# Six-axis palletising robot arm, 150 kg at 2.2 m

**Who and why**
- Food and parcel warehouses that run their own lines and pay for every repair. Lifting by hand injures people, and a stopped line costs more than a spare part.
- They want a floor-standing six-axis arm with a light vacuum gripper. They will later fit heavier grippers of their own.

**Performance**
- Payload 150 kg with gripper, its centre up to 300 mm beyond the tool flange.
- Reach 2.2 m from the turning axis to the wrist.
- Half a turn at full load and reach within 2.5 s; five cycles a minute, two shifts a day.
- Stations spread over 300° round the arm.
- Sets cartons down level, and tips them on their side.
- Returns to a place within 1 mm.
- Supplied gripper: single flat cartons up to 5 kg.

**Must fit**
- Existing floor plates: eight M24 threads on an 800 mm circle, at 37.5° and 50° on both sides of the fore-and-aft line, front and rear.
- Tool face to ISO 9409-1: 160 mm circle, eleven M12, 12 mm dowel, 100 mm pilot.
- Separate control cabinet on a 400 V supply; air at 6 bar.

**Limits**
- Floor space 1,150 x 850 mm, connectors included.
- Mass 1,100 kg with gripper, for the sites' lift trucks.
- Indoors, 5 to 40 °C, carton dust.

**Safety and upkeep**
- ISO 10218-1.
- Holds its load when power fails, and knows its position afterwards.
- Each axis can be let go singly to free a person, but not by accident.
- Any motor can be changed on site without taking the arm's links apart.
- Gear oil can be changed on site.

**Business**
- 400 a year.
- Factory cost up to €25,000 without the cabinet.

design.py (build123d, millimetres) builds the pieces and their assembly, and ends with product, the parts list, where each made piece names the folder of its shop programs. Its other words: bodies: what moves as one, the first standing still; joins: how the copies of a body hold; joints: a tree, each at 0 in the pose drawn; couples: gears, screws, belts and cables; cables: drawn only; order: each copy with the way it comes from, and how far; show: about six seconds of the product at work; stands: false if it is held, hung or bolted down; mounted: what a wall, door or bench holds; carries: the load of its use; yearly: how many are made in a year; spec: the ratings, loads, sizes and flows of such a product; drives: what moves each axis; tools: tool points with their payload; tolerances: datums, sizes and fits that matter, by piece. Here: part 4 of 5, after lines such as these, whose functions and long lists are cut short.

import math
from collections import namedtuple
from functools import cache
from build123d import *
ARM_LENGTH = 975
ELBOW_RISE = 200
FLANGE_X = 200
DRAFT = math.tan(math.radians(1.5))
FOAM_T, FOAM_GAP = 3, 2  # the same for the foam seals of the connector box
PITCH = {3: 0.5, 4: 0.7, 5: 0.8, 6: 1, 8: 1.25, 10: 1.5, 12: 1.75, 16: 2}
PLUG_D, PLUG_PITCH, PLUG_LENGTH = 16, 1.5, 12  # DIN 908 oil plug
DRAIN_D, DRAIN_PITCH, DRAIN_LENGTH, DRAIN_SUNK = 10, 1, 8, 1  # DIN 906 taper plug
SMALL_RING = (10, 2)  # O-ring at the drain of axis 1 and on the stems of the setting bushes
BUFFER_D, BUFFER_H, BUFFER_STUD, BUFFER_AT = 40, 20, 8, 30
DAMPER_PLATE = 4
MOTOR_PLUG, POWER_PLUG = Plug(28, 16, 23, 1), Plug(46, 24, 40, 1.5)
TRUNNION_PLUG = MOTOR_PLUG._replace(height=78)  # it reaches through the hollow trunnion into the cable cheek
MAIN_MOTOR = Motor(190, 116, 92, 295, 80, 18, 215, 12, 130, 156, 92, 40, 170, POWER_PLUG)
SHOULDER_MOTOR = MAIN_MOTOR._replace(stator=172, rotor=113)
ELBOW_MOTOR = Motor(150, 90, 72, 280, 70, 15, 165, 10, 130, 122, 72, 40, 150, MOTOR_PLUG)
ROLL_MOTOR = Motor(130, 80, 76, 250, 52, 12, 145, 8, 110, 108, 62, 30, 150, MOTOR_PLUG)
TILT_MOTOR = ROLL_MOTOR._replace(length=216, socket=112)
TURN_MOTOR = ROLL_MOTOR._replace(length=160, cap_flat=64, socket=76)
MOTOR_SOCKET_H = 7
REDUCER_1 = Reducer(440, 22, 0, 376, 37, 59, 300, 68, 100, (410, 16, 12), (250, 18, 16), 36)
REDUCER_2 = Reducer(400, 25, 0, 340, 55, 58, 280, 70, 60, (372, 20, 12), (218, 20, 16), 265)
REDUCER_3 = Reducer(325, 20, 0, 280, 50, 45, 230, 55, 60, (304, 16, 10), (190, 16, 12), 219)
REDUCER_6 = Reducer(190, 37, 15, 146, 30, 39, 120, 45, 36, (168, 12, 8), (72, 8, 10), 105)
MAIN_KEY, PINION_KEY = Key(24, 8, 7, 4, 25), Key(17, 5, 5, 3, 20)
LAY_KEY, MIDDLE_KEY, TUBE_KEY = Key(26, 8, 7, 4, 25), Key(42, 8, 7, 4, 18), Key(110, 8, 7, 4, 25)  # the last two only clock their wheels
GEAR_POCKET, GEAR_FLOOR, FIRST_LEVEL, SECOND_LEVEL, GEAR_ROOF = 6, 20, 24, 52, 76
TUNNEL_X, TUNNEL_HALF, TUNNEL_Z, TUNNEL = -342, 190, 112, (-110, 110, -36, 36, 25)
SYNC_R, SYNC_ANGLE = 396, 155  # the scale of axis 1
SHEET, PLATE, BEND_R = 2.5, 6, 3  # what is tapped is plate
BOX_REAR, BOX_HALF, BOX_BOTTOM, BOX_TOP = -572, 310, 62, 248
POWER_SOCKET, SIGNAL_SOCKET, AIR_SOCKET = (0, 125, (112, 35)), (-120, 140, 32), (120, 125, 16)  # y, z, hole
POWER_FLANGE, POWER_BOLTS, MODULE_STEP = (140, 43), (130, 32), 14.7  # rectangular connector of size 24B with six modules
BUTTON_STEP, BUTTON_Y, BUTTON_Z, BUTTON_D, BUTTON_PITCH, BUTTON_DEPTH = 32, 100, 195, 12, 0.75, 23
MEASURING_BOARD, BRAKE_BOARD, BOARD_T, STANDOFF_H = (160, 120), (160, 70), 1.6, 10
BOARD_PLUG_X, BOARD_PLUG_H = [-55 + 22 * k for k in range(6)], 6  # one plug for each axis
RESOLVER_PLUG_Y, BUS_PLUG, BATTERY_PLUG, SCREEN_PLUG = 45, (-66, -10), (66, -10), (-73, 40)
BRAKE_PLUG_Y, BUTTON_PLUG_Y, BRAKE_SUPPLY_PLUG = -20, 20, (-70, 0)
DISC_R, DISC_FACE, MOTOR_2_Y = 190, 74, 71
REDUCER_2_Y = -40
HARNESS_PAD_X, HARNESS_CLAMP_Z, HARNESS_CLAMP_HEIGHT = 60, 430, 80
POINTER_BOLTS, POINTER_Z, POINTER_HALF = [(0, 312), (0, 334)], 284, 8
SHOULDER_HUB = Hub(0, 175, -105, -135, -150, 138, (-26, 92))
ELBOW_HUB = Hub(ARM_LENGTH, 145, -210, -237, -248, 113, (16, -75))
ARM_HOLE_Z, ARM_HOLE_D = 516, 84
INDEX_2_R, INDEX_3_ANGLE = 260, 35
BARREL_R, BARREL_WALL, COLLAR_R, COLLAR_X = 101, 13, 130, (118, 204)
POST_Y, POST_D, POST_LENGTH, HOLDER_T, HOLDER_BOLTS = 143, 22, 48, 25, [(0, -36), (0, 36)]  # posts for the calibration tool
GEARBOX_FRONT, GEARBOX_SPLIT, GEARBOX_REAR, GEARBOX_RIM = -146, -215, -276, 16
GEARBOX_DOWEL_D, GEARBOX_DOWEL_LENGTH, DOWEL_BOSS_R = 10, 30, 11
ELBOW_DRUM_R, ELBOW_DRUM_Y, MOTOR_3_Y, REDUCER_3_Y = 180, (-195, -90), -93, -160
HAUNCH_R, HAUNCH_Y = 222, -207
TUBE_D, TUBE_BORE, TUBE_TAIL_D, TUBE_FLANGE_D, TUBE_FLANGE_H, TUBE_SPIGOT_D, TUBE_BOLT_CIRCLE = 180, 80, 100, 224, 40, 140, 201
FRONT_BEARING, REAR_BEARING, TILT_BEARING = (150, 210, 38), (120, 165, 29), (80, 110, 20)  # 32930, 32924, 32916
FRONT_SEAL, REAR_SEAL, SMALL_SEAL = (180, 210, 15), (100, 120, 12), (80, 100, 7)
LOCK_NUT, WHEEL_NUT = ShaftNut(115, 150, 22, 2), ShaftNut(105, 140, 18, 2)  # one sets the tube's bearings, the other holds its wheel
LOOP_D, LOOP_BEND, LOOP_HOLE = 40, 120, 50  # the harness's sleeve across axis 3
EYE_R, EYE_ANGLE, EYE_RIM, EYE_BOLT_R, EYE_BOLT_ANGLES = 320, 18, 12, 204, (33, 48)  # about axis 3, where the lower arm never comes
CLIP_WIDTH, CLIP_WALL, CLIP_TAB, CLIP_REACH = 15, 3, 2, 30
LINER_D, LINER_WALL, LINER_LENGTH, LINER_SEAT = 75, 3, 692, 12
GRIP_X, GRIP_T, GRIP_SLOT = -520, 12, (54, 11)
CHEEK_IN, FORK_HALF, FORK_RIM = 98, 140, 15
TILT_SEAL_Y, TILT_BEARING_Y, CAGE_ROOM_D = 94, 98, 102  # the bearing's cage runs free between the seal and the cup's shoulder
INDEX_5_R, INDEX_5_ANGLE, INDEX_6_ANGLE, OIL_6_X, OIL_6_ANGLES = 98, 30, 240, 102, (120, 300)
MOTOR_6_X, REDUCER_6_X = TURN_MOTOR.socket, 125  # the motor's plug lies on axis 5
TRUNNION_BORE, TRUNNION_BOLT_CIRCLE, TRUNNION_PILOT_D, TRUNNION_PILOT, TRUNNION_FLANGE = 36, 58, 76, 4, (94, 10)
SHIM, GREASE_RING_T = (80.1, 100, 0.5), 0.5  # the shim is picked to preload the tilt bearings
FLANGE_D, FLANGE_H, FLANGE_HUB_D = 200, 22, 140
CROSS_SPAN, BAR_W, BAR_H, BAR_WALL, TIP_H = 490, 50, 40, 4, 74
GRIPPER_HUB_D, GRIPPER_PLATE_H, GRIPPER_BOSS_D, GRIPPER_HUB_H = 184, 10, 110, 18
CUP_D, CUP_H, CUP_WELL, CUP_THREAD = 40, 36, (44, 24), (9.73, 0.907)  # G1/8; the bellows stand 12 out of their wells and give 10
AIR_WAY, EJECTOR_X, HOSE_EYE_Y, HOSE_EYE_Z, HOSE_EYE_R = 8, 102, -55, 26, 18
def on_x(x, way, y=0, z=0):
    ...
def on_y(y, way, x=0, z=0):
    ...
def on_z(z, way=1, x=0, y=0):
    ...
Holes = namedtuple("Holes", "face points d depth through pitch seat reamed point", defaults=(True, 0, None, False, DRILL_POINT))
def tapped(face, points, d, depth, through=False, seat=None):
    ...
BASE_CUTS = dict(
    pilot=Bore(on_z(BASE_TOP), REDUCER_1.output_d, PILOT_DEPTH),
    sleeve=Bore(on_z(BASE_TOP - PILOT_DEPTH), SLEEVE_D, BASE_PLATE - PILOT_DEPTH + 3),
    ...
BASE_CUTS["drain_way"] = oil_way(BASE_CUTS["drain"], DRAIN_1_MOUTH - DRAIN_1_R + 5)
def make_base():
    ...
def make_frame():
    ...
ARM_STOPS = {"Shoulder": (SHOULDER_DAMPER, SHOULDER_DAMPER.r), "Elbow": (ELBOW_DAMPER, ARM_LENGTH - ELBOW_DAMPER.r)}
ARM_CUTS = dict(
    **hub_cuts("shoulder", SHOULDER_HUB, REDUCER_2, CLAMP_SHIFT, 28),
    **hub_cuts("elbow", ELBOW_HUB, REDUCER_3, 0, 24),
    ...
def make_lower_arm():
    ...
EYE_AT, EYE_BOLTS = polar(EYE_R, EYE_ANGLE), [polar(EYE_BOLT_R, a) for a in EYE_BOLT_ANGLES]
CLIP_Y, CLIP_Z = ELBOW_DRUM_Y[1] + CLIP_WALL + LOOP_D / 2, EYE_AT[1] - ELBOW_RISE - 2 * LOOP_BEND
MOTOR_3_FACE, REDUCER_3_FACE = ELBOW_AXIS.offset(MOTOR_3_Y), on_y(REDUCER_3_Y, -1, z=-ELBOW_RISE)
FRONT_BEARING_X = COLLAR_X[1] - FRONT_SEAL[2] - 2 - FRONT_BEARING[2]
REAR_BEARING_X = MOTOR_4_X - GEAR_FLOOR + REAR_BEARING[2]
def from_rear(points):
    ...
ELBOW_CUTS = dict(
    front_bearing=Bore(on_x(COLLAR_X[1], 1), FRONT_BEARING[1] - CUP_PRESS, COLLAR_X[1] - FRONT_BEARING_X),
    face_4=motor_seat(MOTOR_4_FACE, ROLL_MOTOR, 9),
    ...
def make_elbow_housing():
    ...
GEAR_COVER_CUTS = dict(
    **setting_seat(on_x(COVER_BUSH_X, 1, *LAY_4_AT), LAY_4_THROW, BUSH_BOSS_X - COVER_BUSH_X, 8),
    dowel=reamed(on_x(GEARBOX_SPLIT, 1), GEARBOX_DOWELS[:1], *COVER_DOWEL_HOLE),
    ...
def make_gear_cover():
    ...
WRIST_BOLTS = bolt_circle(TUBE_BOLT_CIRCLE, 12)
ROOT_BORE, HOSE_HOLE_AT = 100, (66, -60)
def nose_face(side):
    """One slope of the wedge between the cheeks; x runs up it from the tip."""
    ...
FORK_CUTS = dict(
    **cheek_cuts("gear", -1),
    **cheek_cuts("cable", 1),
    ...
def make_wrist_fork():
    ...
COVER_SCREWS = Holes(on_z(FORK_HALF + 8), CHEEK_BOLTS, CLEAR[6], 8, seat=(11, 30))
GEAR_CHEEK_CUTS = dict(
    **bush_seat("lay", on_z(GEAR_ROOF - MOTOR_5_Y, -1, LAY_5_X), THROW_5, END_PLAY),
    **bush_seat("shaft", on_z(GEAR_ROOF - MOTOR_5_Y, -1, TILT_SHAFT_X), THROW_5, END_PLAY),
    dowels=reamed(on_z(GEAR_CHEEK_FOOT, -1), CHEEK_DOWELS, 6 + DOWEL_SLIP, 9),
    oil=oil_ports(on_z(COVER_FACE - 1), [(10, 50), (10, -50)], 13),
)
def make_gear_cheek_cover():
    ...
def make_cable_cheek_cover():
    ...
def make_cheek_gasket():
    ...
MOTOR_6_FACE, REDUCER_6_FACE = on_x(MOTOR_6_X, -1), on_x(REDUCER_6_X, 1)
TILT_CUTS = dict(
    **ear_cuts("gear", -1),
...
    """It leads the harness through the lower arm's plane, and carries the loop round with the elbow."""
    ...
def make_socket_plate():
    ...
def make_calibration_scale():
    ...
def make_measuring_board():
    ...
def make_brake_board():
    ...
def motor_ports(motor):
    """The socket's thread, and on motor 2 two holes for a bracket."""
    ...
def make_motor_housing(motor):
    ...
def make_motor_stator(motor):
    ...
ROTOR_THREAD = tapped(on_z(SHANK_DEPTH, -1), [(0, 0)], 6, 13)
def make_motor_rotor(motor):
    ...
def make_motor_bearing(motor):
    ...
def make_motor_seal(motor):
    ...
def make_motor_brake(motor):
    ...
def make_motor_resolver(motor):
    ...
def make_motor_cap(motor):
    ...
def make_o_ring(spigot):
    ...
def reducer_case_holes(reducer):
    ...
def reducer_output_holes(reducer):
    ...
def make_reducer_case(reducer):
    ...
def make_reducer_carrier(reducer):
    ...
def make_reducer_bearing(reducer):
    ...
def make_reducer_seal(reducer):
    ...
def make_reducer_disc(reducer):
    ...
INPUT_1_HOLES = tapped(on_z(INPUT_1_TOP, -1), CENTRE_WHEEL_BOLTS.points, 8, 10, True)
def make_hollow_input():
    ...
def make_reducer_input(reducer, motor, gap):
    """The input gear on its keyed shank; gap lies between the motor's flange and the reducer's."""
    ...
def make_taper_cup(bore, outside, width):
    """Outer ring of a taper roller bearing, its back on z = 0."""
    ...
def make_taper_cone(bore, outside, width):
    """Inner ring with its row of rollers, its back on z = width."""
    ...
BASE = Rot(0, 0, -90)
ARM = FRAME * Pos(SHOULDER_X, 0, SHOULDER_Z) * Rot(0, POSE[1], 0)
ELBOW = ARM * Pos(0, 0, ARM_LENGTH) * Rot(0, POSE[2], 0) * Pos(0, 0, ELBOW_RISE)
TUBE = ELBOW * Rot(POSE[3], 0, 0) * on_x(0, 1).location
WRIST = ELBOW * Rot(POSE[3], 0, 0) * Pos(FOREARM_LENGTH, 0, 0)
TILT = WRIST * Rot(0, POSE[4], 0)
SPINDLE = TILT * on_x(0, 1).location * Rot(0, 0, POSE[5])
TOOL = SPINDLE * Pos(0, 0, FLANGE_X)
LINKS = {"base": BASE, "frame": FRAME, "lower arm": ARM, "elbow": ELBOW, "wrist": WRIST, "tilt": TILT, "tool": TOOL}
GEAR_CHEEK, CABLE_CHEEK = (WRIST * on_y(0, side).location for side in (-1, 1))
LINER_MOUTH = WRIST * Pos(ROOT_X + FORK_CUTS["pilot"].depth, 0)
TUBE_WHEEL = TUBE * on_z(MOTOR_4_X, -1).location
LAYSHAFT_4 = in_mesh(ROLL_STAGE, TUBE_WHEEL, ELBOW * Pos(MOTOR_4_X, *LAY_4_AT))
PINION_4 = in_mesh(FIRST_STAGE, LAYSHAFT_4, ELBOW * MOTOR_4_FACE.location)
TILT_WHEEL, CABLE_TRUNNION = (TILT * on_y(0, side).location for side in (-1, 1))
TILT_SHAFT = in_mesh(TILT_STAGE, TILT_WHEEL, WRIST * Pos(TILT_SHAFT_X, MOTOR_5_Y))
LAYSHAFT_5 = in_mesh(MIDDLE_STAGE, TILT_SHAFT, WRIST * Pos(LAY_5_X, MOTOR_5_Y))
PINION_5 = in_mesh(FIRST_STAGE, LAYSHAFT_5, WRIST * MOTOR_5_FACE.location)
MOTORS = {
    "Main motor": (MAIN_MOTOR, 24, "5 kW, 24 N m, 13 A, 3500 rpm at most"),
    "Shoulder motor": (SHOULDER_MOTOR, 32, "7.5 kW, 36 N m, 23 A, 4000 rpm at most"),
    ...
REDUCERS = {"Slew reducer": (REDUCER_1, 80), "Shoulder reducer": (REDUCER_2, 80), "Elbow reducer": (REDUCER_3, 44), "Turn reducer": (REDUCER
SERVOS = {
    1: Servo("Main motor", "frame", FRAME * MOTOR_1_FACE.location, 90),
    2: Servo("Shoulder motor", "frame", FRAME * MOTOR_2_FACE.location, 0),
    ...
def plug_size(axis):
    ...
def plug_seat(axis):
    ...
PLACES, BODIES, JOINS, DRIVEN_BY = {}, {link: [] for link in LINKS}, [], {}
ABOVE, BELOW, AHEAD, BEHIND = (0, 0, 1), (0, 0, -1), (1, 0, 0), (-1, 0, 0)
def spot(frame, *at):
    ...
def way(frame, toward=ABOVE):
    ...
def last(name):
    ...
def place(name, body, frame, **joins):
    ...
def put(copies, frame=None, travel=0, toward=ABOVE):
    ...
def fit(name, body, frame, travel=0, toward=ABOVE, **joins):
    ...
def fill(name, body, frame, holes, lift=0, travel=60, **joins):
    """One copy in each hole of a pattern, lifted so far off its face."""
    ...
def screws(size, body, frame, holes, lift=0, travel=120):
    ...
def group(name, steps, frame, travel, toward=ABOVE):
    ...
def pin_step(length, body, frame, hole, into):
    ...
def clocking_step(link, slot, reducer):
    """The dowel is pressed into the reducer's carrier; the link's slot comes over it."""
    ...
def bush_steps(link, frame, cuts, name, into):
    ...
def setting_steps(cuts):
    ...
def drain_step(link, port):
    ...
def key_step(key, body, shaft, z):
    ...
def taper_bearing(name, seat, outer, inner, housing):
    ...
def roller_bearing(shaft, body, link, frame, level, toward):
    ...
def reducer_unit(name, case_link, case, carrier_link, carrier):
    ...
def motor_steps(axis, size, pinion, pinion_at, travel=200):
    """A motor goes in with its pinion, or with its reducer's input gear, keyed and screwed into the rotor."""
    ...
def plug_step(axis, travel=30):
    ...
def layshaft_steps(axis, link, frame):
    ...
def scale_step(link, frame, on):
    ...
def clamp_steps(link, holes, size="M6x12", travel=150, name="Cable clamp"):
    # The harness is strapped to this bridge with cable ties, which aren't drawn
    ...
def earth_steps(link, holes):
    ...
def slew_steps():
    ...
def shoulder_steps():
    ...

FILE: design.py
def elbow_steps():
    case = ELBOW * REDUCER_3_FACE.location
    return [
        *group("elbow", [  # it hangs in a sling round its barrel, and the forearm in one round its tube
            fit("Elbow housing", "elbow", ELBOW),
            *group("elbow reducer", [
                put(reducer_unit("Elbow reducer", "elbow", case, "lower arm", ARM * on_y(REDUCER_3_Y, -1, z=ARM_LENGTH).location)),
                clocking_step("lower arm", ARM_CUTS["elbow_dowel"], "Elbow reducer"),
            ], case, 220),
            screws("M10x40", "elbow", case, reducer_case_holes(REDUCER_3)),
            *(fill("Oil plug", "elbow", ELBOW, ELBOW_CUTS[ports], travel=400) for ports in ("oil_3", "oil_4")),
            scale_step("elbow", ELBOW * on_y(HAUNCH_Y, -1, z=-ELBOW_RISE).location * Rot(0, 0, INDEX_3_ANGLE - 90) * Pos(0, ELBOW_DRUM_R + 2), "Elbow housing-1"),
            scale_step("elbow", ELBOW * on_x(COLLAR_X[1], 1).location * Rot(0, 0, 180) * Pos(0, COLLAR_R - 16.5), "Elbow housing-1"),
        ], case, 200, BELOW),
        screws("M12x40", "lower arm", ARM, ARM_CUTS["elbow_bolts"]._replace(face=on_y(ELBOW_HUB.seat, -1, z=ARM_LENGTH))),
        *motor_steps(3, "M10x30", "Elbow reducer input", case),
        plug_step(3),
    ]


def post_steps():
    holder = ELBOW * ELBOW_CUTS["holder"].face.location
    yield fit("Post holder", "elbow", holder, 60)
    yield screws("M8x40", "elbow", holder, HOLDER_CUTS["bolts"])
    for frame, hole in ((holder, HOLDER_CUTS["post"]), (ELBOW, ELBOW_CUTS["post"])):
        yield fill("Calibration post", "elbow", frame, hole)
        yield screws("M8x60", "elbow", frame, hole, POST_LENGTH, 70)


def roll_steps():
    front, flange = TUBE * Pos(0, 0, FRONT_BEARING_X), WRIST * FORK_CUTS["tube"].face.offset(TUBE_FLANGE_H).location
    forearm = group("forearm", [
        *wrist_steps(),
        *group("tube", [  # the seal waits on the tube, behind the cone, until a split driver sets it in the collar
            fit("Arm tube", "wrist", TUBE),
            fit("Front tube seal", "elbow", TUBE * on_z(COLLAR_X[1], -1).location, 520, press="Elbow housing-1"),
            fit("Front tube bearing cone", "wrist", front, 500, BELOW, press="Arm tube-1"),
        ], TUBE, 60, BELOW),
        *(fit("Screw M10x60", "wrist", flange * Pos(x, y)) | {"path": [way(flange, (0, 0, 65)), way(flange, (x, y, 0))]} for x, y in WRIST_BOLTS),
    ], TUBE, 560)
    return [
        fit("Front tube bearing cup", "elbow", front, 120, press="Elbow housing-1"),
        *motor_steps(4, "M8x30", "Motor pinion", PINION_4),
        plug_step(4),
        *post_steps(),
        *forearm,
        pin_step(24, "wrist", TUBE, TUBE_CUTS["index_4"], "Arm tube-1"),
        taper_bearing("Rear tube bearing", TUBE * on_z(REAR_BEARING_X, -1).location, "elbow", "wrist", "Elbow housing-1") | {"travel": 180},
        fit("Lock nut", "wrist", TUBE * on_z(LOCK_NUT_X, -1).location, 120),  # set by the torque that turns the bare tube, and locked
        {"put": key_step(TUBE_KEY, "wrist", TUBE, TUBE_KEY_X)["put"], "path": [way(TUBE, (12, 0, 0)), way(TUBE, (0, 0, -140))]},
        *setting_steps(ELBOW_CUTS),
        *layshaft_steps(4, "elbow", LAYSHAFT_4),
        fit("Tube wheel", "wrist", TUBE_WHEEL, 160, press="Arm tube-1"),  # cold, into the open mesh; a hydraulic nut drives it up the taper
        fit("Wheel nut", "wrist", TUBE * on_z(WHEEL_NUT_X, -1).location, 100),
        roller_bearing(last("Layshaft"), "layshaft 4", "elbow", LAYSHAFT_4, GEAR_ROOF, ABOVE),
        fill("Cover dowel", "elbow", ELBOW, ELBOW_CUTS["dowels"], 0.5 - ELBOW_CUTS["dowels"].depth, press="Elbow housing-1"),
        *group("gear cover", [fit("Gear cover", "elbow", ELBOW), *setting_steps(GEAR_COVER_CUTS)], ELBOW, 120, BEHIND),
        screws("M6x20", "elbow", ELBOW, GEAR_COVER_CUTS["bolts"]),  # then the backlash is set by the two stems, and their nuts are tightened
        fit("Rear tube seal", "elbow", TUBE * Pos(0, 0, GEARBOX_REAR + 1), 60, BELOW, press="Gear cover-1"),
        fit("Tube liner", "wrist", LINER_MOUTH * Pos(LINER_SEAT - LINER_LENGTH / 2, 0), LINER_LENGTH + 30, BEHIND, press="Liner grommet-1"),
    ]


def turn_steps():
    case = TILT * REDUCER_6_FACE.location
    return [
        fit("Tilt housing", "tilt", TILT),
        pin_step(24, "tilt", TILT, TILT_CUTS["index_5"], "Tilt housing-1"),
        put(reducer_unit("Turn reducer", "tilt", case, "tool", SPINDLE * Pos(0, 0, REDUCER_6_X)), case, 140),
        screws("M8x35", "tilt", case, reducer_case_holes(REDUCER_6)),
        *motor_steps(6, "M8x20", "Turn reducer input", case),
        *(drain_step("tilt", TILT_CUTS[port]) for port in ("drain", "fill")),
        *group("tool flange", [
            fit("Tool flange", "tool", SPINDLE),
            fill("Dowel 8x20", "tool", SPINDLE, FLANGE_CUTS["clocking"], -8.5, press="Tool flange-1"),
            scale_step("tool", SPINDLE * on_z(FLANGE_X - FLANGE_H, -1).location * Rot(0, 0, 90 - INDEX_6_ANGLE) * Pos(0, 8.5 - FLANGE_D / 2), "Tool flange-1"),
        ], SPINDLE, 60),
        screws("M10x25", "tool", SPINDLE, FLANGE_CUTS["reducer"]),
        fit("Flange pointer", "tilt", TILT * TILT_CUTS["pointer"].face.location, 30),
        screws("M4x8", "tilt", TILT, TILT_CUTS["pointer"], SHEET),
    ]


def trunnion_steps(side, ear, name, frame, top, size):
    """Eight screws at 65 kN each carry 2200 N m by friction on the degreased faces."""
    back = frame * Pos(0, 0, TRUNNION_NECK)
    return [
        fit("Small seal", "wrist", WRIST * on_y(side * (TILT_SEAL_Y - SMALL_SEAL[2]), side).location, 100, press="Wrist fork-1"),
        taper_bearing("Tilt bearing", WRIST * on_y(side * TILT_BEARING_Y, side).location, "wrist", "tilt", "Wrist fork-1"),
        fill("Hardened dowel", "tilt", TILT, TILT_CUTS[f"{ear}_dowel"], -7.5, 100, press="Tilt housing-1"),
        *([fit("Grease ring", "tilt", back, 60), fit("Shim", "tilt", back * Pos(0, 0, GREASE_RING_T), 60)] if ear == "cable" else []),
        fit(name, "tilt", frame, 120),
        screws(size, "tilt", frame, trunnion_holes(top)[0]),
    ]


def wrist_steps():
    cheek = WRIST * Plane((0, CHEEK_IN, 0), x_dir=AHEAD, z_dir=(0, -1, DRAFT)).location
    return [
        fit("Wrist fork", "wrist", WRIST),
        *(fill("Buffer", "wrist", WRIST, FORK_CUTS[f"{side}_buffer"]) for side in ("upper", "lower")),
        fill("Hose grommet", "wrist", WRIST, FORK_CUTS["hose"], press="Wrist fork-1"),
        scale_step("wrist", cheek * Rot(0, 0, INDEX_5_ANGLE - 90) * Pos(0, INDEX_5_R + 5), "Wrist fork-1"),
        *(step for shaft in ("lay", "shaft") for step in bush_steps("wrist", WRIST, FORK_CUTS, shaft, "Wrist fork-1")),
        *group("tilt housing", turn_steps(), TILT, 300, AHEAD),
        *trunnion_steps(-1, "gear", "Tilt wheel", TILT_WHEEL, TILT_WHEEL_WEB, "M12x60"),
        *trunnion_steps(1, "cable", "Cable trunnion", CABLE_TRUNNION, TRUNNION_NECK + TRUNNION_FLANGE[1], "M12x60"),
        *motor_steps(5, "M8x30", "Motor pinion", PINION_5, 320),
        plug_step(5),
        *layshaft_steps(5, "wrist", LAYSHAFT_5),
        *group("tilt shaft", [
            fit("Tilt shaft", "tilt shaft", TILT_SHAFT),
            key_step(MIDDLE_KEY, "tilt shaft", TILT_SHAFT, MIDDLE_KEY_Z),
            fit("Middle wheel", "tilt shaft", TILT_SHAFT, 70, press="Tilt shaft-1"),
            roller_bearing("Tilt shaft-1", "tilt shaft", "wrist", TILT_SHAFT, GEAR_POCKET, BELOW),
            roller_bearing("Tilt shaft-1", "tilt shaft", "wrist", TILT_SHAFT, GEAR_ROOF, ABOVE),
        ], TILT_SHAFT, 160),
        roller_bearing(last("Layshaft"), "layshaft 5", "wrist", LAYSHAFT_5, GEAR_ROOF, ABOVE),
        fill("Dowel 6x16", "wrist", WRIST, FORK_CUTS["dowels"], -7.5, press="Wrist fork-1"),
        *group("gear cheek cover", [
            fit("Gear cheek cover", "wrist", GEAR_CHEEK),
            *(step for shaft in ("lay", "shaft") for step in bush_steps("wrist", GEAR_CHEEK, GEAR_CHEEK_CUTS, shaft, "Gear cheek cover-1")),
        ], GEAR_CHEEK, 100),
        screws("M6x20", "wrist", GEAR_CHEEK, COVER_SCREWS),
        fill("Oil plug", "wrist", GEAR_CHEEK, GEAR_CHEEK_CUTS["oil"]),
        fill("Dowel 8x20", "wrist", WRIST, FORK_CUTS["dowel"], -9.5, press="Wrist fork-1"),
        fit("Liner grommet", "wrist", LINER_MOUTH * on_x(0, -1).location, 60, press="Wrist fork-1"),
    ]


def board_steps(name, frame, holes):
    return [
        fill("Standoff", "base", BASE, holes, travel=220),
        fit(name, "base", BASE * frame.offset(STANDOFF_H).location, 220),
        screws("M3x6", "base", BASE, holes, STANDOFF_H + BOARD_T, 220),
    ]


def box_steps():
    return [
        *group("connector box", [
            fit("Box floor", "base", BASE),
            fit("Box wall", "base", BASE, 60, weld="Box floor-1"),
            fit("Box rim", "base", BASE, 60, weld="Box wall-1"),
        ], BASE, 150, BEHIND),
        screws("M8x16", "base", BASE, BASE_CUTS["box"], SHEET, 280),
        fit("Harness grommet", "base", BASE, 280, BEHIND, press="Base-1"),
        *board_steps("Measuring board", MEASURING_BOARD_AT, FLOOR_CUTS["measuring"]),
        *board_steps("Brake board", BRAKE_BOARD_AT, FLOOR_CUTS["brake"]),
        fit("Battery", "base", BASE * BATTERY_AT.location, 220),
        screws("M4x8", "base", BASE, FLOOR_CUTS["battery"], 4, 220),
        *earth_steps("base", FLOOR_CUTS["earth"]),
        fit("Earth bar", "base", BASE * EARTH_BAR_AT.location, 220),
        screws("M4x12", "base", BASE, FLOOR_CUTS["earth_bar"], EARTH_BAR_FOOT, 220),
        fit("Plate gasket", "base", BASE * on_x(BOX_REAR - FOAM_T, 1).location, 60, BELOW),
        *group("connector plate", [
            fit("Connector plate", "base", BASE),
            fit("Power socket", "base", BASE * PANEL_CUTS["power_bolts"].face.location, 60),
            *(fill(name, "base", BASE, PANEL_CUTS[holes]) for name, holes in (("Signal socket", "signal"), ("Air inlet", "air"), ("Release button", "buttons"))),
            fill("Button nut", "base", BASE, Holes(on_x(PANEL_X, 1), from_rear(BUTTONS), BUTTON_D, SHEET)),
            *(screws("M4x8", "base", BASE, PANEL_CUTS[holes], 4) for holes in ("power_bolts", "signal_bolts")),
            fit("Button guard", "base", BASE * PANEL_CUTS["guard"].face.location, 60),
            screws("M4x12", "base", BASE, PANEL_CUTS["guard"], PLATE),
            *earth_steps("base", PANEL_CUTS["earth"]),
            *earth_steps("base", PANEL_CUTS["screens"]),
        ], BASE, 100, BEHIND),
        screws("M5x20", "base", BASE, PANEL_CUTS["bolts"]),
        fill("Nut M5", "base", BASE, WALL_BOLTS, travel=12),
    ]


def closing_steps():
    """The harness is drawn in before these."""
    bracket, eye = BASE * BASE_CUTS["sync"].face.location, ELBOW * ELBOW_CUTS["eye"].face.location
    return [
        *clamp_steps("base", FLOOR_CUTS["clamp"], "M6x10", 220),
        *earth_steps("lower arm", ARM_CUTS["earth"]),
        *clamp_steps("lower arm", ARM_CUTS["shoulder_clamp"]),
        *clamp_steps("lower arm", ARM_CUTS["elbow_clamp"], name="Harness bridge"),
        fill("Sleeve grommet", "lower arm", ARM * ARM_CUTS["elbow_clamp"].face.location, BRIDGE_HOLE, press="Harness bridge-1"),
        fit("Harness eye", "elbow", eye, 120),
        screws("M6x16", "elbow", ELBOW, ELBOW_CUTS["eye"], PLATE),
        fill("Sleeve grommet", "elbow", eye, EYE_HOLE, press="Harness eye-1"),
        fill("Sleeve clip", "elbow", ELBOW, ELBOW_CUTS["clip"]),
        screws("M6x12", "elbow", ELBOW, ELBOW_CUTS["clip"], CLIP_TAB),
        *clamp_steps("elbow", GEAR_COVER_CUTS["clamp"]),
        put([place("Harness grip", "wrist", WRIST * on_x(GRIP_X, 1).location, press="Tube liner-1")]) | {"path": [way(WRIST, (72, 0, 0)), way(WRIST, (0, 200, 0))]},
        plug_step(6, 120),
        fit("Cheek gasket", "wrist", CABLE_CHEEK * Pos(0, 0, FORK_HALF), 100),
        fit("Cable cheek cover", "wrist", CABLE_CHEEK, 100),
        screws("M6x20", "wrist", CABLE_CHEEK, COVER_SCREWS),
        fit("Lid gasket", "base", BASE * RIM_BOLTS.face.location, 280, BEHIND),
        fit("Box lid", "base", BASE, 20),
        screws("M5x12", "base", BASE, LID_HOLES),
        fit("Sync bracket", "base", bracket, 150),
        screws("M6x12", "base", BASE, BASE_CUTS["sync"], SHEET),
        scale_step("base", BASE * Rot(0, 0, SYNC_ANGLE) * Pos(SYNC_R, POINTER_HALF, SYNC_SCALE_Z) * Rot(0, 0, -90), "Sync bracket-1"),
    ]

CROSS = TOOL * Pos(0, 0, GRIPPER_HUB_H + BAR_H / 2)
EJECTOR_SEAT = CROSS * LONG_BAR_CUTS["ejector"].face.location


def gripper_steps():
    tips = [CROSS * Rot(0, 0, 90 * k) * Pos(BAR_END + BAR_W / 2, 0, -BAR_H / 2) for k in range(4)]
    wells, eye = [tip * TIP_CUTS["cup"].face.location for tip in tips], TOOL * Pos(-EJECTOR_X, HOSE_EYE_Y, HOSE_EYE_Z)
    return [
        fill("Dowel 12x20", "tool", SPINDLE, FLANGE_CUTS["dowel"], -11.5, press="Tool flange-1"),
        *group("gripper", [
            fit("Gripper hub", "tool", TOOL),
            fit("Long bar", "tool", CROSS, 60, weld="Gripper hub-1"),
            *(fit("Short bar", "tool", CROSS * Rot(0, 0, a) * Pos((BAR_END + BAR_W / 2) / 2, 0), 60, weld="Long bar-1") for a in (90, 270)),
            *(fit("Tip block", "tool", tip, 60, AHEAD, weld=end) for tip, end in zip(tips, ("Long bar-1", "Short bar-1", "Long bar-1", "Short bar-2"))),
            fit("Hose eye", "tool", eye, 60, (0, -1, 0), weld="Long bar-1"),
            fit("Hose grommet", "tool", eye * Pos(0, 0, PLATE), 60, press="Hose eye-1"),
            *(put([place("Cup fitting", "tool", well), place("Suction cup", "tool", well)], well, 60) for well in wells),
            fit("Ejector", "tool", EJECTOR_SEAT, 60),
            screws("M4x30", "tool", CROSS, LONG_BAR_CUTS["ejector"], EJECTOR[2]),
        ], TOOL, 80),
        screws("M12x30", "tool", TOOL, HUB_CUTS["bolts"]),
    ]


ORDER = [
    *slew_steps(),
    *shoulder_steps(),
    *elbow_steps(),
    *roll_steps(),
    *box_steps(),
    *closing_steps(),
    *gripper_steps(),
]
JOINS += [[f"Short bar-{k}", "Gripper hub-1", "weld"] for k in (1, 2)]


# ======== Harness. A station is a section through it: z runs along the cables, x across their rows.

def station(link, at, heading, across):
    heading = Vector(heading).normalized()
    return link, LINKS[link] * Plane(at, x_dir=Vector(across) - heading * heading.dot(Vector(across)), z_dir=heading).location


LEFT, RIGHT = (0, 1, 0), (0, -1, 0)
UNDER_CLAMP = CLAMP_HEIGHT - 20
SHOULDER_CLAMP_Y, ELBOW_CLAMP_Y, REAR_CLAMP_X = SHOULDER_HUB.seat - 3 - UNDER_CLAMP, ELBOW_HUB.seat - UNDER_CLAMP, GEARBOX_REAR - UNDER_CLAMP
TO_FRAME = [
    station("base", (BOX_CLAMP_X - 14, 0, BOX_FLOOR_Z + UNDER_CLAMP), AHEAD, LEFT),
    station("base", (-105, 0, TUNNEL_Z), AHEAD, LEFT),
    station("base", (0, 0, SLEEVE_Z - 8), ABOVE, LEFT),
    station("frame", (0, 0, HARNESS_CLAMP_Z + 8), ABOVE, LEFT),
]
TO_BASE = [TO_FRAME[0], station("base", (-170, 12, TUNNEL_Z), AHEAD, LEFT)]
# The harness is clamped with 60 mm more slack across axis 2 than is drawn
TO_ARM = TO_FRAME + [
    station("frame", (10, -95, 515), (0.25, -1, 0), ABOVE),
    station("frame", (140, -185, 515), AHEAD, ABOVE),
]
# Across axis 3 the harness runs in a sleeve. It leaves the lower arm along the axis, arches over the arm's way and comes back through the eye.
# The loop turns with the elbow and keeps its length and shape; its 1.2 m between bridge and clip only twist, by 125 degrees each way.
OUTWARD = Vector(EYE_AT[0], 0, EYE_AT[1]).normalized()
ON_AXIS_3 = Vector(0, ELBOW_HUB.seat - 3 - HARNESS_CLAMP_HEIGHT - 5, -ELBOW_RISE)
LOOP_CROWN = ON_AXIS_3 + Vector(RIGHT) * LOOP_BEND
EYE_X, EYE_Z = EYE_AT[0], EYE_AT[1] - ELBOW_RISE
IN_SLEEVE = [
    station("lower arm", (0, ON_AXIS_3.Y + 8, ARM_LENGTH), RIGHT, BEHIND),
    station("lower arm", (0, ON_AXIS_3.Y, ARM_LENGTH), RIGHT, BEHIND),
    *(station("elbow", LOOP_CROWN + OUTWARD * r, OUTWARD, RIGHT) for r in (LOOP_BEND, EYE_R - LOOP_BEND)),
    *(station("elbow", (EYE_X, y, EYE_Z), LEFT, AHEAD) for y in (ON_AXIS_3.Y, CLIP_Y - LOOP_BEND)),
    station("elbow", (EYE_X, CLIP_Y, EYE_Z - LOOP_BEND), BELOW, AHEAD),
    *(station("elbow", (x, CLIP_Y, CLIP_Z), BEHIND, BELOW) for x in (EYE_X - LOOP_BEND, -CLIP_WIDTH)),
]
TO_ELBOW = TO_ARM + [
    station("lower arm", (0, SHOULDER_CLAMP_Y, -10), ABOVE, BEHIND),
    station("lower arm", (0, SHOULDER_CLAMP_Y, 80), ABOVE, BEHIND),
    station("lower arm", (-81, -205, ARM_HOLE_Z - 50), (0, -0.17, 1), BEHIND),
    station("lower arm", (-81, -220, ARM_HOLE_Z + 35), (0, -0.17, 1), BEHIND),
    station("lower arm", (-15, ELBOW_CLAMP_Y + 3, 800), (0.2, -0.06, 1), BEHIND),
    station("lower arm", (0, ELBOW_CLAMP_Y, ARM_LENGTH - 55), ABOVE, BEHIND),
    *IN_SLEEVE,
]
UNDER_GEARBOX = TO_ELBOW + [station("elbow", (-150, 0, -285), (-0.4, 0.7, 0.6), BELOW)]
TO_WRIST = TO_ELBOW + [
    station("elbow", (-220, -30, -290), (-1, 0.3, 0.7), (0, 1, -1)),
    station("elbow", (REAR_CLAMP_X, 0, -120), ABOVE, LEFT),
    station("elbow", (REAR_CLAMP_X, 0, -45), ABOVE, LEFT),
    station("elbow", (GEARBOX_REAR + 15, 0, 0), AHEAD, BELOW),
    station("wrist", (GRIP_X + GRIP_T, 0, 0), AHEAD, LEFT),
]
HOSE_HOLE = WRIST * nose_face(-1).location * Pos(*HOSE_HOLE_AT) * Rot(0, 0, 90)
# Each motor's way, and the place of its three cables in the section
WAYS = {
    1: (TO_FRAME + [station("frame", (-15, -75, 570), (-0.2, -1, 0.4), ABOVE), station("frame", (-80, -140, 585), BEHIND, ABOVE)], (-8.5, 11.5)),
    2: (TO_FRAME + [station("frame", (25, 60, 610), (0.35, 0.55, 0.75), LEFT), station("frame", (110, 205, 680), (0.6, 0.8, 0), BELOW)], (8.5, 11.5)),
    3: (UNDER_GEARBOX, (-8.5, -11.5)),
    4: (UNDER_GEARBOX + [station("elbow", (-140, 160, -170), (0.45, 0.7, 0.5), BELOW)], (8.5, -11.5)),
    5: (TO_WRIST, (17, 0)),
    6: (TO_WRIST + [
        station("wrist", (-445, -2, 42), (1, 0, 0.9), LEFT),
        station("wrist", (-375, 25, 78), (1, 0.6, 0.05), LEFT),
        station("wrist", (-298, 100, 76), (1, 1, -0.1), LEFT),
        station("wrist", (-200, 150, 50), (1, 0.25, -0.4), LEFT),
        station("wrist", (-30, 173, 0), AHEAD, LEFT),
        station("wrist", (-9, 164, 0), (1, -1, 0), LEFT),
    ], (0, 0)),
}
# Hose and valve lead hang under the wrist as a coil of 1.2 m, which axes 5 and 6 draw out; its turns ride on the wrist here
COIL_R, COIL_PITCH, COIL_TURNS = 28, 14, 7
COIL = TILT * Plane((-5, -60, -165), x_dir=ABOVE, z_dir=AHEAD).location
TO_GRIPPER = TO_WRIST + [
    station("wrist", (-445, -4, 42), (1, -0.15, 0.9), LEFT),
    station("wrist", (-370, -30, 78), (1, -0.2, 0), LEFT),
    station("wrist", (-306, -40, 77), (1, -0.1, -0.1), LEFT),
    station("wrist", (-252, -43, 20), (0.4, 0, -1), LEFT),
    ("wrist", HOSE_HOLE * Pos(17, 0, -24)),
    ("wrist", HOSE_HOLE * Pos(17, 0, 8)),
    *(("wrist", COIL * Rot(0, 0, 90 * k) * Pos(0, -COIL_R, COIL_PITCH * k / 4) * Rot(0, 90 - math.degrees(COIL_PITCH / math.tau / COIL_R), 0)) for k in range(4 * COIL_TURNS + 1)),
    *(station("tool", (17 - EJECTOR_X, HOSE_EYE_Y, z), ABOVE, AHEAD) for z in (0, HOSE_EYE_Z + PLATE + 2)),
    ("tool", EJECTOR_SEAT * on_y(-EJECTOR[1] / 2, 1, 17, EJECTOR[2] / 2).location),
]
POWER_CORE, RESOLVER_CORE, BRAKE_CORE, HOSE_AT, VALVE_LEAD_AT, EARTH_AT = (-3, 0), (5, 2.3), (4, -3), (-20, 0), (-13, 0), (28, 0)
# In the sleeve the same lines lie closer, in a round
PACKED = {3: (-8.5, -5.5), 4: (8.5, -5.5), 5: (8.5, 5), 6: (-8.5, 5), "hose": (-4, 14), "valve lead": (3, 14)}
EARTH_WIRE = "#7fa82c plastic"


def through(link, frame, *at):
    return [link, spot(frame, *at), way(frame)]


def along(stations, flat, packed, core=(0, 0)):
    return [through(*s, *(Vector(packed if s in IN_SLEEVE else flat) + Vector(core))) for s in stations]


def cable(d, *points, finish="black rubber"):
    return {"d": d, "finish": finish, "through": list(points)}


def arriving(point):
    return [*point[:2], [-c for c in point[2]]]


def on_board(board, x, y):
    return through("base", BASE * board.location, x, y, STANDOFF_H + BOARD_T + BOARD_PLUG_H)


def behind_panel(y, z, depth):
    return through("base", BASE * on_x(PANEL_X - PLATE + depth, 1, y, z).location)


def at_socket(socket, across=0, up=0):
    return behind_panel(socket[0] + across, socket[1] + up, 20)


def at_module(number, up=0):
    """Behind one of the power socket's six modules; number 7 is the earth terminal of its frame."""
    return at_socket(POWER_SOCKET, (number - 3.5) * MODULE_STEP, up)


def at_bar(number, side=-1):
    x, z = EARTH_BAR_WAYS[number - 1]
    return through("base", BASE * EARTH_BAR_AT.location * on_y(side * (EARTH_BAR[1] / 2 - 2), side, x, z).location)


def at_lug(link, holes, side=-1):
    return arriving(through(link, LINKS[link] * holes.face.location, side * (EARTH_LUG[1] / 2 + 1.2), 0, EARTH_LUG[2]))


def motor_cables(axis):
    stations, flat = WAYS[axis]
    plug = plug_seat(axis) * on_z(plug_size(axis).height, -1).location
    plug = max((plug * Rot(0, 0, a) for a in range(0, 360, 30)), key=lambda turn: Plane(turn).x_dir.dot(Plane(stations[-1][1]).x_dir))
    starts = [(10, POWER_CORE, at_module(axis)) if axis <= 3 else (8, POWER_CORE, at_module(4.5, 10 * (axis - 5))),
              (6, RESOLVER_CORE, on_board(MEASURING_BOARD_AT, BOARD_PLUG_X[axis - 1], RESOLVER_PLUG_Y)),
              (4, BRAKE_CORE, on_board(BRAKE_BOARD_AT, BOARD_PLUG_X[axis - 1], BRAKE_PLUG_Y))]
    return [cable(d, start, *along(stations, flat, PACKED.get(axis), core), through(SERVOS[axis].link, plug, *core)) for d, core, start in starts]


CABLES = [
    *(one for axis in SERVOS for one in motor_cables(axis)),
    cable(8, behind_panel(*AIR_SOCKET[:2], 14), *along(TO_GRIPPER, HOSE_AT, PACKED["hose"])),
    cable(5, at_socket(SIGNAL_SOCKET, 6), *along(TO_GRIPPER, VALVE_LEAD_AT, PACKED["valve lead"])),
    cable(LOOP_D, *(through(*s) for s in IN_SLEEVE), finish="#d8d8d4 plastic"),  # slit corrugated sleeve
    cable(6, at_socket(SIGNAL_SOCKET, -6), arriving(on_board(MEASURING_BOARD_AT, *BUS_PLUG))),
    cable(3, through("base", BASE * BATTERY_AT.location * on_y(-BATTERY[1] / 2, -1, BATTERY[0] / 2 - 6, BATTERY[2] - 4).location), arriving(on_board(MEASURING_BOARD_AT, *BATTERY_PLUG))),
    cable(6, at_module(6), arriving(on_board(BRAKE_BOARD_AT, *BRAKE_SUPPLY_PLUG))),
    *(cable(3, behind_panel(y, -z, BUTTON_DEPTH), arriving(on_board(BRAKE_BOARD_AT, x, BUTTON_PLUG_Y))) for (y, z), x in zip(BUTTONS, BOARD_PLUG_X)),
    cable(6, at_module(7), arriving(at_bar(1)), finish=EARTH_WIRE),
    cable(4, at_bar(3, 1), through("base", BASE * on_y(EARTH_Y - EARTH_LUG[1] / 2, 1, BOX_MIDDLE, BOX_FLOOR_Z + 2.2).location), finish=EARTH_WIRE),
    cable(4, at_bar(5), *(through(*s, *EARTH_AT) for s in TO_ARM), at_lug("lower arm", ARM_CUTS["earth"]), finish=EARTH_WIRE),
    cable(4, at_bar(4), *(through(*s, EARTH_AT[0], 6) for s in TO_BASE), at_lug("base", BASE_CUTS["earth"]), finish=EARTH_WIRE),
    cable(4, at_bar(2), through(*station("base", (PANEL_X + 60, -10, PLATE_EARTH[1]), (-1, -1, 0), ABOVE)), at_lug("base", PANEL_CUTS["earth"], 1), finish=EARTH_WIRE),
    cable(3, on_board(MEASURING_BOARD_AT, *SCREEN_PLUG), at_lug("base", PANEL_CUTS["screens"], 1)),
]


# ======== Pieces

PAINTED, DARK, NATURAL = "#ecece6 paint", "#3a3a3c paint", "#e4e2d8 plastic"
IRON, ALLOY, CASE_STEEL, GEAR_STEEL, MILD, SHEET_STEEL = "ductile iron", "aluminium A356", "case-hardening steel 16MnCr5", "alloy steel 42CrMo4", "mild steel S235", "steel DC01"
RUBBER, FOAM = "rubber NBR", "foam"
MADE = [
    (IRON, PAINTED, ("Base", "Frame", "Lower arm", "Elbow housing", "Arm tube", "Tilt housing")),
    (ALLOY, PAINTED, ("Gear cover", "Wrist fork", "Gear cheek cover", "Cable cheek cover")),
    (CASE_STEEL, "steel", ("Slew pinion", "Motor pinion", "Layshaft", "Tilt shaft", "Tube wheel", "Tilt wheel")),
    (GEAR_STEEL, "steel", ("Centre wheel", "First wheel", "Middle wheel", "Cable trunnion", "Eccentric bush", "Setting bush")),
    (GEAR_STEEL, PAINTED, ("Tool flange", "Stop pin")),
    (RUBBER, "black rubber", ("Cheek gasket", "Harness grip")),
    (FOAM, "black rubber", ("Lid gasket", "Plate gasket")),
    ("HDPE", "black plastic", ("Tube liner",)),
    ("aluminium 6061-T6", "aluminium", ("Cable sleeve",)),
    (SHEET_STEEL, PAINTED, ("Box wall", "Box lid", "Sync bracket", "Sync pointer", "Flange pointer", "Cable clamp", "Harness clamp", "Harness bridge")),
    (MILD, PAINTED, ("Box floor", "Box rim", "Connector plate", "Button guard", "Socket plate", "Harness eye", "Post holder", "Calibration post")),
    ("stainless steel 304", "stainless steel", ("Calibration scale",)),
    (MILD, DARK, ("Gripper hub", "Long bar", "Short bar", "Tip block", "Hose eye")),
    ("FR4", "green plastic", ("Measuring board", "Brake board")),
]
# The share that each part of a unit has in its mass, and its look
MOTOR_PARTS = {"housing": (0.22, PAINTED), "stator": (0.38, "copper"), "rotor": (0.22, "steel"), "bearing": (0.008, "steel"), "brake": (0.11, "blackened steel"),
               "resolver": (0.01, "aluminium"), "cap": (0.044, PAINTED), "seal": (0.0006, "black rubber"), "O-ring": (0.0002, "black rubber")}
REDUCER_PARTS = {"case": (0.37, PAINTED), "carrier": (0.36, "steel"), "bearing": (0.017, "steel"), "disc": (0.112, "steel"), "input": (0.01, "steel"),
                 "seal": (0.002, "black rubber"), "O-ring": (0.0002, "black rubber")}


def female(*patterns):
    return [{"male": False, "d": h.d, "pitch": h.pitch, "from": spot(h.face.location, *p), "to": spot(h.face.location, *p, -h.depth)} for h in patterns for p in h.points]


def male(d, pitch, length):
    return [{"male": True, "d": d, "pitch": pitch, "from": [0, 0, 0], "to": [0, 0, -length]}]


def bought(what, finish, grams, threads=()):
    material = {"black rubber": RUBBER, "black plastic": "PA6", NATURAL: "TPU", PAINTED: "steel"}.get(finish, finish)
    return {"bought": what, "finish": finish, "material": material, "grams": round(grams), **({"threads": threads} if threads else {})}


def unit_pieces(name, what, kilograms, parts, **threads):
    return {f"{name} {part}": bought(what, finish, 1000 * kilograms * share, female(*threads.get(part, ()))) for part, (share, finish) in parts.items()}


def all_pieces():
    pieces = {name: {"folder": name.lower().replace(" ", "_"), "material": material, "finish": finish} for material, finish, names in MADE for name in names}
    for name, (motor, kilograms, rating) in MOTORS.items():
        pieces |= unit_pieces(name, f"AC servo motor 400 V {rating}, with 24 V brake, resolver, thermistor and oil-tight shaft", kilograms, MOTOR_PARTS, housing=motor_ports(motor), rotor=[ROTOR_THREAD])
        pieces[f"{name} seal"]["material"] = "rubber FKM"
    for name, (reducer, kilograms) in REDUCERS.items():
        pieces |= unit_pieces(name, f"cycloidal reducer {reducer.ratio}:1, {reducer.flange_d} mm, with main bearings", kilograms, REDUCER_PARTS,
                              carrier=[reducer_output_holes(reducer)], input=[INPUT_1_HOLES] * (reducer is REDUCER_1))
    for name, number, grams in (("Front tube bearing", 32930, 3850), ("Rear tube bearing", 32924, 1800), ("Tilt bearing", 32916, 550)):
        pieces |= {f"{name} {part}": bought(f"taper roller bearing {number}", "steel", grams * share) for part, share in (("cup", 0.35), ("cone", 0.65))}
    for name, size, grams in (("Front tube seal", FRONT_SEAL, 190), ("Rear tube seal", REAR_SEAL, 60), ("Small seal", SMALL_SEAL, 35)):
        pieces[name] = bought("rotary shaft seal {} x {} x {}, type B with steel case".format(*size), "black rubber", grams) | {"finish": "zinc steel"}
    for key in (MAIN_KEY, PINION_KEY, MIDDLE_KEY):
        size = key.width, key.height, key.length
        pieces["Key {}x{}x{}".format(*size)] = bought("parallel key DIN6885 A {} x {} x {}, steel C45".format(*size), "steel", math.prod(size) * 0.0075)
    for name, (thread, outside, height, pitch), grams in (("Lock nut", LOCK_NUT, 1100), ("Wheel nut", WHEEL_NUT, 840)):
        pieces[name] = bought(f"shaft nut M{thread}x{pitch} with locking insert, {outside} x {height}", "steel", grams, female(Holes(on_z(height), [(0, 0)], thread, height, pitch=pitch)))
    for kind, standard in (("Screw", "ISO4762"), ("Dowel", "ISO2338"), ("Nut", "ISO4032"), ("Washer", "ISO7089")):
        pieces |= {name: {"bought": name.replace(kind, standard) + " 12.9" * (kind == "Screw")} for name in PLACES if name.startswith(kind)}
    for name, (damper, _) in ARM_STOPS.items():
        what, area = f"polyurethane stop block {damper.length} x {damper.width} x {damper.height}, 95 Shore A, bonded to a steel plate", damper.length * damper.width
        pieces[f"{name} damper plate"] = bought(what, "zinc steel", area * DAMPER_PLATE * 0.0076)
        pieces[f"{name} damper pad"] = bought(what, NATURAL, area * (damper.height - DAMPER_PLATE) * 0.0011)
    cup = f"bellows suction cup {CUP_D} mm, 1.5 folds, 42 N, on a G1/8 nipple with flow valve"
    bearing, button = "cylindrical roller bearing NUP204 C2, 20 x 47 x 14", "sealed momentary push button M12, 24 V 2 A"
    return pieces | {
        "Roller bearing inner ring": bought(bearing, "steel", 66),
        "Roller bearing outer ring": bought(bearing, "steel", 52),
        "Release button": bought(button, "stainless steel", 6, male(BUTTON_D, BUTTON_PITCH, 12)),
        "Button nut": bought(button, "brass", 1, female(Holes(on_z(3), [(0, 0)], BUTTON_D, 3, pitch=BUTTON_PITCH))),
        "Oil plug": bought("screw plug DIN908 M16x1.5, steel, hexagon socket 8, with bonded seal", "zinc steel", 24, male(PLUG_D, PLUG_PITCH, PLUG_LENGTH)),
        "Drain plug": bought("taper screw plug DIN906 M10x1, steel, hexagon socket 5", "zinc steel", 4, male(DRAIN_D, DRAIN_PITCH, DRAIN_LENGTH)),
        "Small O-ring": {"bought": "ORING {}x{}".format(*SMALL_RING)},
        "Hardened dowel": bought("hardened dowel pin ISO8734 10 x 16", "steel", 10),
        "Cover dowel": bought(f"hardened dowel pin ISO8734 {GEARBOX_DOWEL_D} x {GEARBOX_DOWEL_LENGTH}", "steel", 18),
        "Buffer": bought(f"polyurethane stop buffer {BUFFER_D} x {BUFFER_H}, 95 Shore A, stud M{BUFFER_STUD}", NATURAL, 52, male(BUFFER_STUD, PITCH[BUFFER_STUD], 10)),
        "Stop sleeve": bought("rubber buffer sleeve 33 x 42 x 56", "black rubber", 36),
        "Harness grommet": bought("rubber cable grommet for a 220 x 72 opening", "black rubber", 100),
        "Hose grommet": bought("rubber cable grommet for a 22 mm hole", "black rubber", 4),
        "Sleeve grommet": bought(f"slit rubber grommet, {LOOP_D} mm sleeve in a {LOOP_HOLE} mm hole", "black rubber", 12),
        "Sleeve clip": bought(f"conduit clamp {LOOP_D} mm with a long tab, rubber-lined steel, M6", "zinc steel", 30),
        "Liner grommet": bought("rubber pipe grommet, 75 mm pipe in a 100 mm hole", "black rubber", 70),
        "Shim": bought("shim ring DIN988 80 x 100 x 0.5", "steel", 11),
        "Grease ring": bought("sheet-steel sealing ring (Nilos type AV) for size 32916", "zinc steel", 22),
        "Power plug": bought("keyed hybrid servo plug M40, 630 V 70 A", "nickel", 220, male(*POWER_PLUG[2:], MOTOR_SOCKET_H)),
        "Motor plug": bought("keyed hybrid servo plug M23, 630 V 30 A", "nickel", 70, male(*MOTOR_PLUG[2:], MOTOR_SOCKET_H)),
        "Trunnion plug": bought("keyed hybrid servo plug M23 with long locking sleeve, 630 V 30 A", "nickel", 150, male(*TRUNNION_PLUG[2:], MOTOR_SOCKET_H)),
        "Power socket": bought("keyed rectangular flange socket, size 24B, 830 V, 30 poles and earth: three modules of 4 x 40 A, three of 6 x 16 A", "aluminium", 420),
        "Earth bar": bought("earth bar with 5 screw terminals for 16 mm2", "brass", 60),
        "Signal socket": bought("keyed flange socket, 19 poles, 60 V 5 A", "aluminium", 70),
        "Air inlet": bought("bulkhead push-in fitting M16x1 for 8 mm hose", "nickel", 35, male(AIR_SOCKET[2], 1, 14)),
        "Blanking cap": bought("blanking cap M25x1.5", PAINTED, 110, male(CAP_HOLE.d, CAP_HOLE.pitch, SOCKET_PLATE_T + 6)),
        "Standoff": bought("board spacer M3 x 10 with stud", "brass", 2, male(3, PITCH[3], 6) + female(tapped(on_z(STANDOFF_H), [(0, 0)], 3, 7))),
        "Battery": bought("lithium primary battery pack 3.6 V 17 Ah with protection diode and fuse", "black plastic", 230),
        "Earth lug": bought("bare ring terminal M5 for 4 mm2", "copper", 1),
        # It empties the cross in 0.3 s, and keeps its vacuum when air or current fail.
        "Ejector": bought("multi-stage vacuum ejector 200 l/min with normally open supply valve and blow-off valve 24 V 2 W, non-return flap, vacuum switch and base gasket", "black plastic", 190),
        "Cup fitting": bought(cup, "brass", 13, male(*CUP_THREAD, 7.5)),
        "Suction cup": bought(cup, "black rubber", 8),
    }


def copies(name, piece):
    return [at * piece for at in PLACES[name]]


if __name__ == "__main__":
    assembly = Compound(children=[
        *copies("Base", make_base()),  # Base
        *copies("Frame", make_frame()),  # Frame
        *copies("Lower arm", make_lower_arm()),  # Lower arm
        *copies("Elbow housing", make_elbow_housing()),  # Elbow housing
        *copies("Arm tube", make_arm_tube()),  # Arm tube
        *copies("Tilt housing", make_tilt_housing()),  # Tilt housing
        *copies("Gear cover", make_gear_cover()),  # Gear cover
        *copies("Wrist fork", make_wrist_fork()),  # Wrist fork
        *copies("Gear cheek cover", make_gear_cheek_cover()),  # Gear cheek cover
        *copies("Cable cheek cover", make_cable_cheek_cover()),  # Cable cheek cover
        *copies("Slew pinion", make_slew_pinion()),  # Slew pinion
        *copies("Motor pinion", make_motor_pinion()),  # Motor pinion
        *copies("Layshaft", make_layshaft()),  # Layshaft
        *copies("Tilt shaft", make_tilt_shaft()),  # Tilt shaft
        *copies("Centre wheel", make_centre_wheel()),  # Centre wheel
        *copies("First wheel", make_first_wheel()),  # First wheel
        *copies("Middle wheel", make_middle_wheel()),  # Middle wheel
        *copies("Tube wheel", make_tube_wheel()),  # Tube wheel
        *copies("Tilt wheel", make_tilt_wheel()),  # Tilt wheel
        *copies("Cable trunnion", make_cable_trunnion()),  # Cable trunnion
        *copies("Eccentric bush", make_eccentric_bush()),  # Eccentric bush
        *copies("Setting bush", make_setting_bush()),  # Setting bush
        *copies("Tool flange", make_tool_flange()),  # Tool flange
        *copies("Stop pin", make_stop_pin()),  # Stop pin
        *copies("Cheek gasket", make_cheek_gasket()),  # Cheek gasket
        *copies("Harness grip", make_harness_grip()),  # Harness grip
        *copies("Lid gasket", make_lid_gasket()),  # Lid gasket
        *copies("Plate gasket", make_plate_gasket()),  # Plate gasket
        *copies("Tube liner", make_tube_liner()),  # Tube liner
        *copies("Cable sleeve", make_cable_sleeve()),  # Cable sleeve
        *copies("Box wall", make_box_wall()),  # Box wall
        *copies("Box lid", make_box_lid()),  # Box lid
        *copies("Sync bracket", make_sync_bracket()),  # Sync bracket
        *copies("Sync pointer", make_sync_pointer()),  # Sync pointer
        *copies("Flange pointer", make_flange_pointer()),  # Flange pointer
        *copies("Cable clamp", make_cable_clamp()),  # Cable clamp
        *copies("Harness clamp", make_harness_clamp()),  # Harness clamp
        *copies("Harness bridge", make_harness_bridge()),  # Harness bridge
        *copies("Harness eye", make_harness_eye()),  # Harness eye
        *copies("Button guard", make_button_guard()),  # Button guard
        *copies("Box floor", make_box_floor()),  # Box floor
        *copies("Box rim", make_box_rim()),  # Box rim
        *copies("Connector plate", make_connector_plate()),  # Connector plate
        *copies("Socket plate", make_socket_plate()),  # Socket plate
        *copies("Post holder", make_post_holder()),  # Post holder
        *copies("Calibration post", make_calibration_post()),  # Calibration post
        *copies("Calibration scale", make_calibration_scale()),  # Calibration scale
        *copies("Gripper hub", make_gripper_hub()),  # Gripper hub
        *copies("Long bar", make_long_bar()),  # Long bar
        *copies("Short bar", make_short_bar()),  # Short bar
        *copies("Tip block", make_tip_block()),  # Tip block
        *copies("Hose eye", make_hose_eye()),  # Hose eye
        *copies("Measuring board", make_measuring_board()),  # Measuring board
        *copies("Brake board", make_brake_board()),  # Brake board
        *copies("Main motor housing", make_motor_housing(MAIN_MOTOR)),  # Main motor housing
        *copies("Main motor stator", make_motor_stator(MAIN_MOTOR)),  # Main motor stator
        *copies("Main motor rotor", make_motor_rotor(MAIN_MOTOR)),  # Main motor rotor
        *copies("Main motor bearing", make_motor_bearing(MAIN_MOTOR)),  # Main motor bearing
        *copies("Main motor brake", make_motor_brake(MAIN_MOTOR)),  # Main motor brake
        *copies("Main motor resolver", make_motor_resolver(MAIN_MOTOR)),  # Main motor resolver
        *copies("Main motor cap", make_motor_cap(MAIN_MOTOR)),  # Main motor cap
        *copies("Main motor seal", make_motor_seal(MAIN_MOTOR)),  # Main motor seal
        *copies("Main motor O-ring", make_o_ring(MAIN_MOTOR.spigot)),  # Main motor O-ring
        *copies("Shoulder motor housing", make_motor_housing(SHOULDER_MOTOR)),  # Shoulder motor housing
        *copies("Shoulder motor stator", make_motor_stator(SHOULDER_MOTOR)),  # Shoulder motor stator
        *copies("Shoulder motor rotor", make_motor_rotor(SHOULDER_MOTOR)),  # Shoulder motor rotor
        *copies("Shoulder motor bearing", make_motor_bearing(SHOULDER_MOTOR)),  # Shoulder motor bearing
        *copies("Shoulder motor brake", make_motor_brake(SHOULDER_MOTOR)),  # Shoulder motor brake
        *copies("Shoulder motor resolver", make_motor_resolver(SHOULDER_MOTOR)),  # Shoulder motor resolver
        *copies("Shoulder motor cap", make_motor_cap(SHOULDER_MOTOR)),  # Shoulder motor cap
        *copies("Shoulder motor seal", make_motor_seal(SHOULDER_MOTOR)),  # Shoulder motor seal
        *copies("Shoulder motor O-ring", make_o_ring(SHOULDER_MOTOR.spigot)),  # Shoulder motor O-ring
        *copies("Elbow motor housing", make_motor_housing(ELBOW_MOTOR)),  # Elbow motor housing
        *copies("Elbow motor stator", make_motor_stator(ELBOW_MOTOR)),  # Elbow motor stator
        *copies("Elbow motor rotor", make_motor_rotor(ELBOW_MOTOR)),  # Elbow motor rotor
        *copies("Elbow motor bearing", make_motor_bearing(ELBOW_MOTOR)),  # Elbow motor bearing
        *copies("Elbow motor brake", make_motor_brake(ELBOW_MOTOR)),  # Elbow motor brake
        *copies("Elbow motor resolver", make_motor_resolver(ELBOW_MOTOR)),  # Elbow motor resolver
        *copies("Elbow motor cap", make_motor_cap(ELBOW_MOTOR)),  # Elbow motor cap
        *copies("Elbow motor seal", make_motor_seal(ELBOW_MOTOR)),  # Elbow motor seal
        *copies("Elbow motor O-ring", make_o_ring(ELBOW_MOTOR.spigot)),  # Elbow motor O-ring
        *copies("Roll motor housing", make_motor_housing(ROLL_MOTOR)),  # Roll motor housing
        *copies("Roll motor stator", make_motor_stator(ROLL_MOTOR)),  # Roll motor stator
        *copies("Roll motor rotor", make_motor_rotor(ROLL_MOTOR)),  # Roll motor rotor
        *copies("Roll motor bearing", make_motor_bearing(ROLL_MOTOR)),  # Roll motor bearing
        *copies("Roll motor brake", make_motor_brake(ROLL_MOTOR)),  # Roll motor brake
        *copies("Roll motor resolver", make_motor_resolver(ROLL_MOTOR)),  # Roll motor resolver

        *copies("Roll motor cap", make_motor_cap(ROLL_MOTOR)),  # Roll motor cap
        *copies("Roll motor seal", make_motor_seal(ROLL_MOTOR)),  # Roll motor seal
        *copies("Roll motor O-ring", make_o_ring(ROLL_MOTOR.spigot)),  # Roll motor O-ring
        *copies("Tilt motor housing", make_motor_housing(TILT_MOTOR)),  # Tilt motor housing
        *copies("Tilt motor stator", make_motor_stator(TILT_MOTOR)),  # Tilt motor stator
        *copies("Tilt motor rotor", make_motor_rotor(TILT_MOTOR)),  # Tilt motor rotor
        *copies("Tilt motor bearing", make_motor_bearing(TILT_MOTOR)),  # Tilt motor bearing
        *copies("Tilt motor brake", make_motor_brake(TILT_MOTOR)),  # Tilt motor brake
        *copies("Tilt motor resolver", make_motor_resolver(TILT_MOTOR)),  # Tilt motor resolver
        *copies("Tilt motor cap", make_motor_cap(TILT_MOTOR)),  # Tilt motor cap
        *copies("Tilt motor seal", make_motor_seal(TILT_MOTOR)),  # Tilt motor seal
        *copies("Tilt motor O-ring", make_o_ring(TILT_MOTOR.spigot)),  # Tilt motor O-ring
        *copies("Turn motor housing", make_motor_housing(TURN_MOTOR)),  # Turn motor housing
        *copies("Turn motor stator", make_motor_stator(TURN_MOTOR)),  # Turn motor stator
        *copies("Turn motor rotor", make_motor_rotor(TURN_MOTOR)),  # Turn motor rotor
        *copies("Turn motor bearing", make_motor_bearing(TURN_MOTOR)),  # Turn motor bearing
        *copies("Turn motor brake", make_motor_brake(TURN_MOTOR)),  # Turn motor brake
        *copies("Turn motor resolver", make_motor_resolver(TURN_MOTOR)),  # Turn motor resolver
        *copies("Turn motor cap", make_motor_cap(TURN_MOTOR)),  # Turn motor cap
        *copies("Turn motor seal", make_motor_seal(TURN_MOTOR)),  # Turn motor seal
        *copies("Turn motor O-ring", make_o_ring(TURN_MOTOR.spigot)),  # Turn motor O-ring
        *copies("Slew reducer case", make_reducer_case(REDUCER_1)),  # Slew reducer case
        *copies("Slew reducer carrier", make_reducer_carrier(REDUCER_1)),  # Slew reducer carrier
        *copies("Slew reducer bearing", make_reducer_bearing(REDUCER_1)),  # Slew reducer bearing
        *copies("Slew reducer disc", make_reducer_disc(REDUCER_1)),  # Slew reducer disc
        *copies("Slew reducer input", make_hollow_input()),  # Slew reducer input
        *copies("Slew reducer seal", make_reducer_seal(REDUCER_1)),  # Slew reducer seal
        *copies("Slew reducer O-ring", make_o_ring(REDUCER_1.body_d)),  # Slew reducer O-ring
        *copies("Shoulder reducer case", make_reducer_case(REDUCER_2)),  # Shoulder reducer case
        *copies("Shoulder reducer carrier", make_reducer_carrier(REDUCER_2)),  # Shoulder reducer carrier
        *copies("Shoulder reducer bearing", make_reducer_bearing(REDUCER_2)),  # Shoulder reducer bearing
        *copies("Shoulder reducer disc", make_reducer_disc(REDUCER_2)),  # Shoulder reducer disc
        *copies("Shoulder reducer input", make_reducer_input(REDUCER_2, SHOULDER_MOTOR, MOTOR_2_Y - REDUCER_2_Y)),  # Shoulder reducer input
        *copies("Shoulder reducer seal", make_reducer_seal(REDUCER_2)),  # Shoulder reducer seal
        *copies("Shoulder reducer O-ring", make_o_ring(REDUCER_2.body_d)),  # Shoulder reducer O-ring
        *copies("Elbow reducer case", make_reducer_case(REDUCER_3)),  # Elbow reducer case
        *copies("Elbow reducer carrier", make_reducer_carrier(REDUCER_3)),  # Elbow reducer carrier
        *copies("Elbow reducer bearing", make_reducer_bearing(REDUCER_3)),  # Elbow reducer bearing
        *copies("Elbow reducer disc", make_reducer_disc(REDUCER_3)),  # Elbow reducer disc
        *copies("Elbow reducer input", make_reducer_input(REDUCER_3, ELBOW_MOTOR, MOTOR_3_Y - REDUCER_3_Y)),  # Elbow reducer input
        *copies("Elbow reducer seal", make_reducer_seal(REDUCER_3)),  # Elbow reducer seal
        *copies("Elbow reducer O-ring", make_o_ring(REDUCER_3.body_d)),  # Elbow reducer O-ring
        *copies("Turn reducer case", make_reducer_case(REDUCER_6)),  # Turn reducer case
        *copies("Turn reducer carrier", make_reducer_carrier(REDUCER_6)),  # Turn reducer carrier
        *copies("Turn reducer bearing", make_reducer_bearing(REDUCER_6)),  # Turn reducer bearing
        *copies("Turn reducer disc", make_reducer_disc(REDUCER_6)),  # Turn reducer disc
        *copies("Turn reducer input", make_reducer_input(REDUCER_6, TURN_MOTOR, REDUCER_6_X - MOTOR_6_X)),  # Turn reducer input
        *copies("Turn reducer seal", make_reducer_seal(REDUCER_6)),  # Turn reducer seal
        *copies("Turn reducer O-ring", make_o_ring(REDUCER_6.body_d)),  # Turn reducer O-ring
        *copies("Front tube bearing cup", make_taper_cup(*FRONT_BEARING)),  # Front tube bearing cup
        *copies("Front tube bearing cone", make_taper_cone(*FRONT_BEARING)),  # Front tube bearing cone
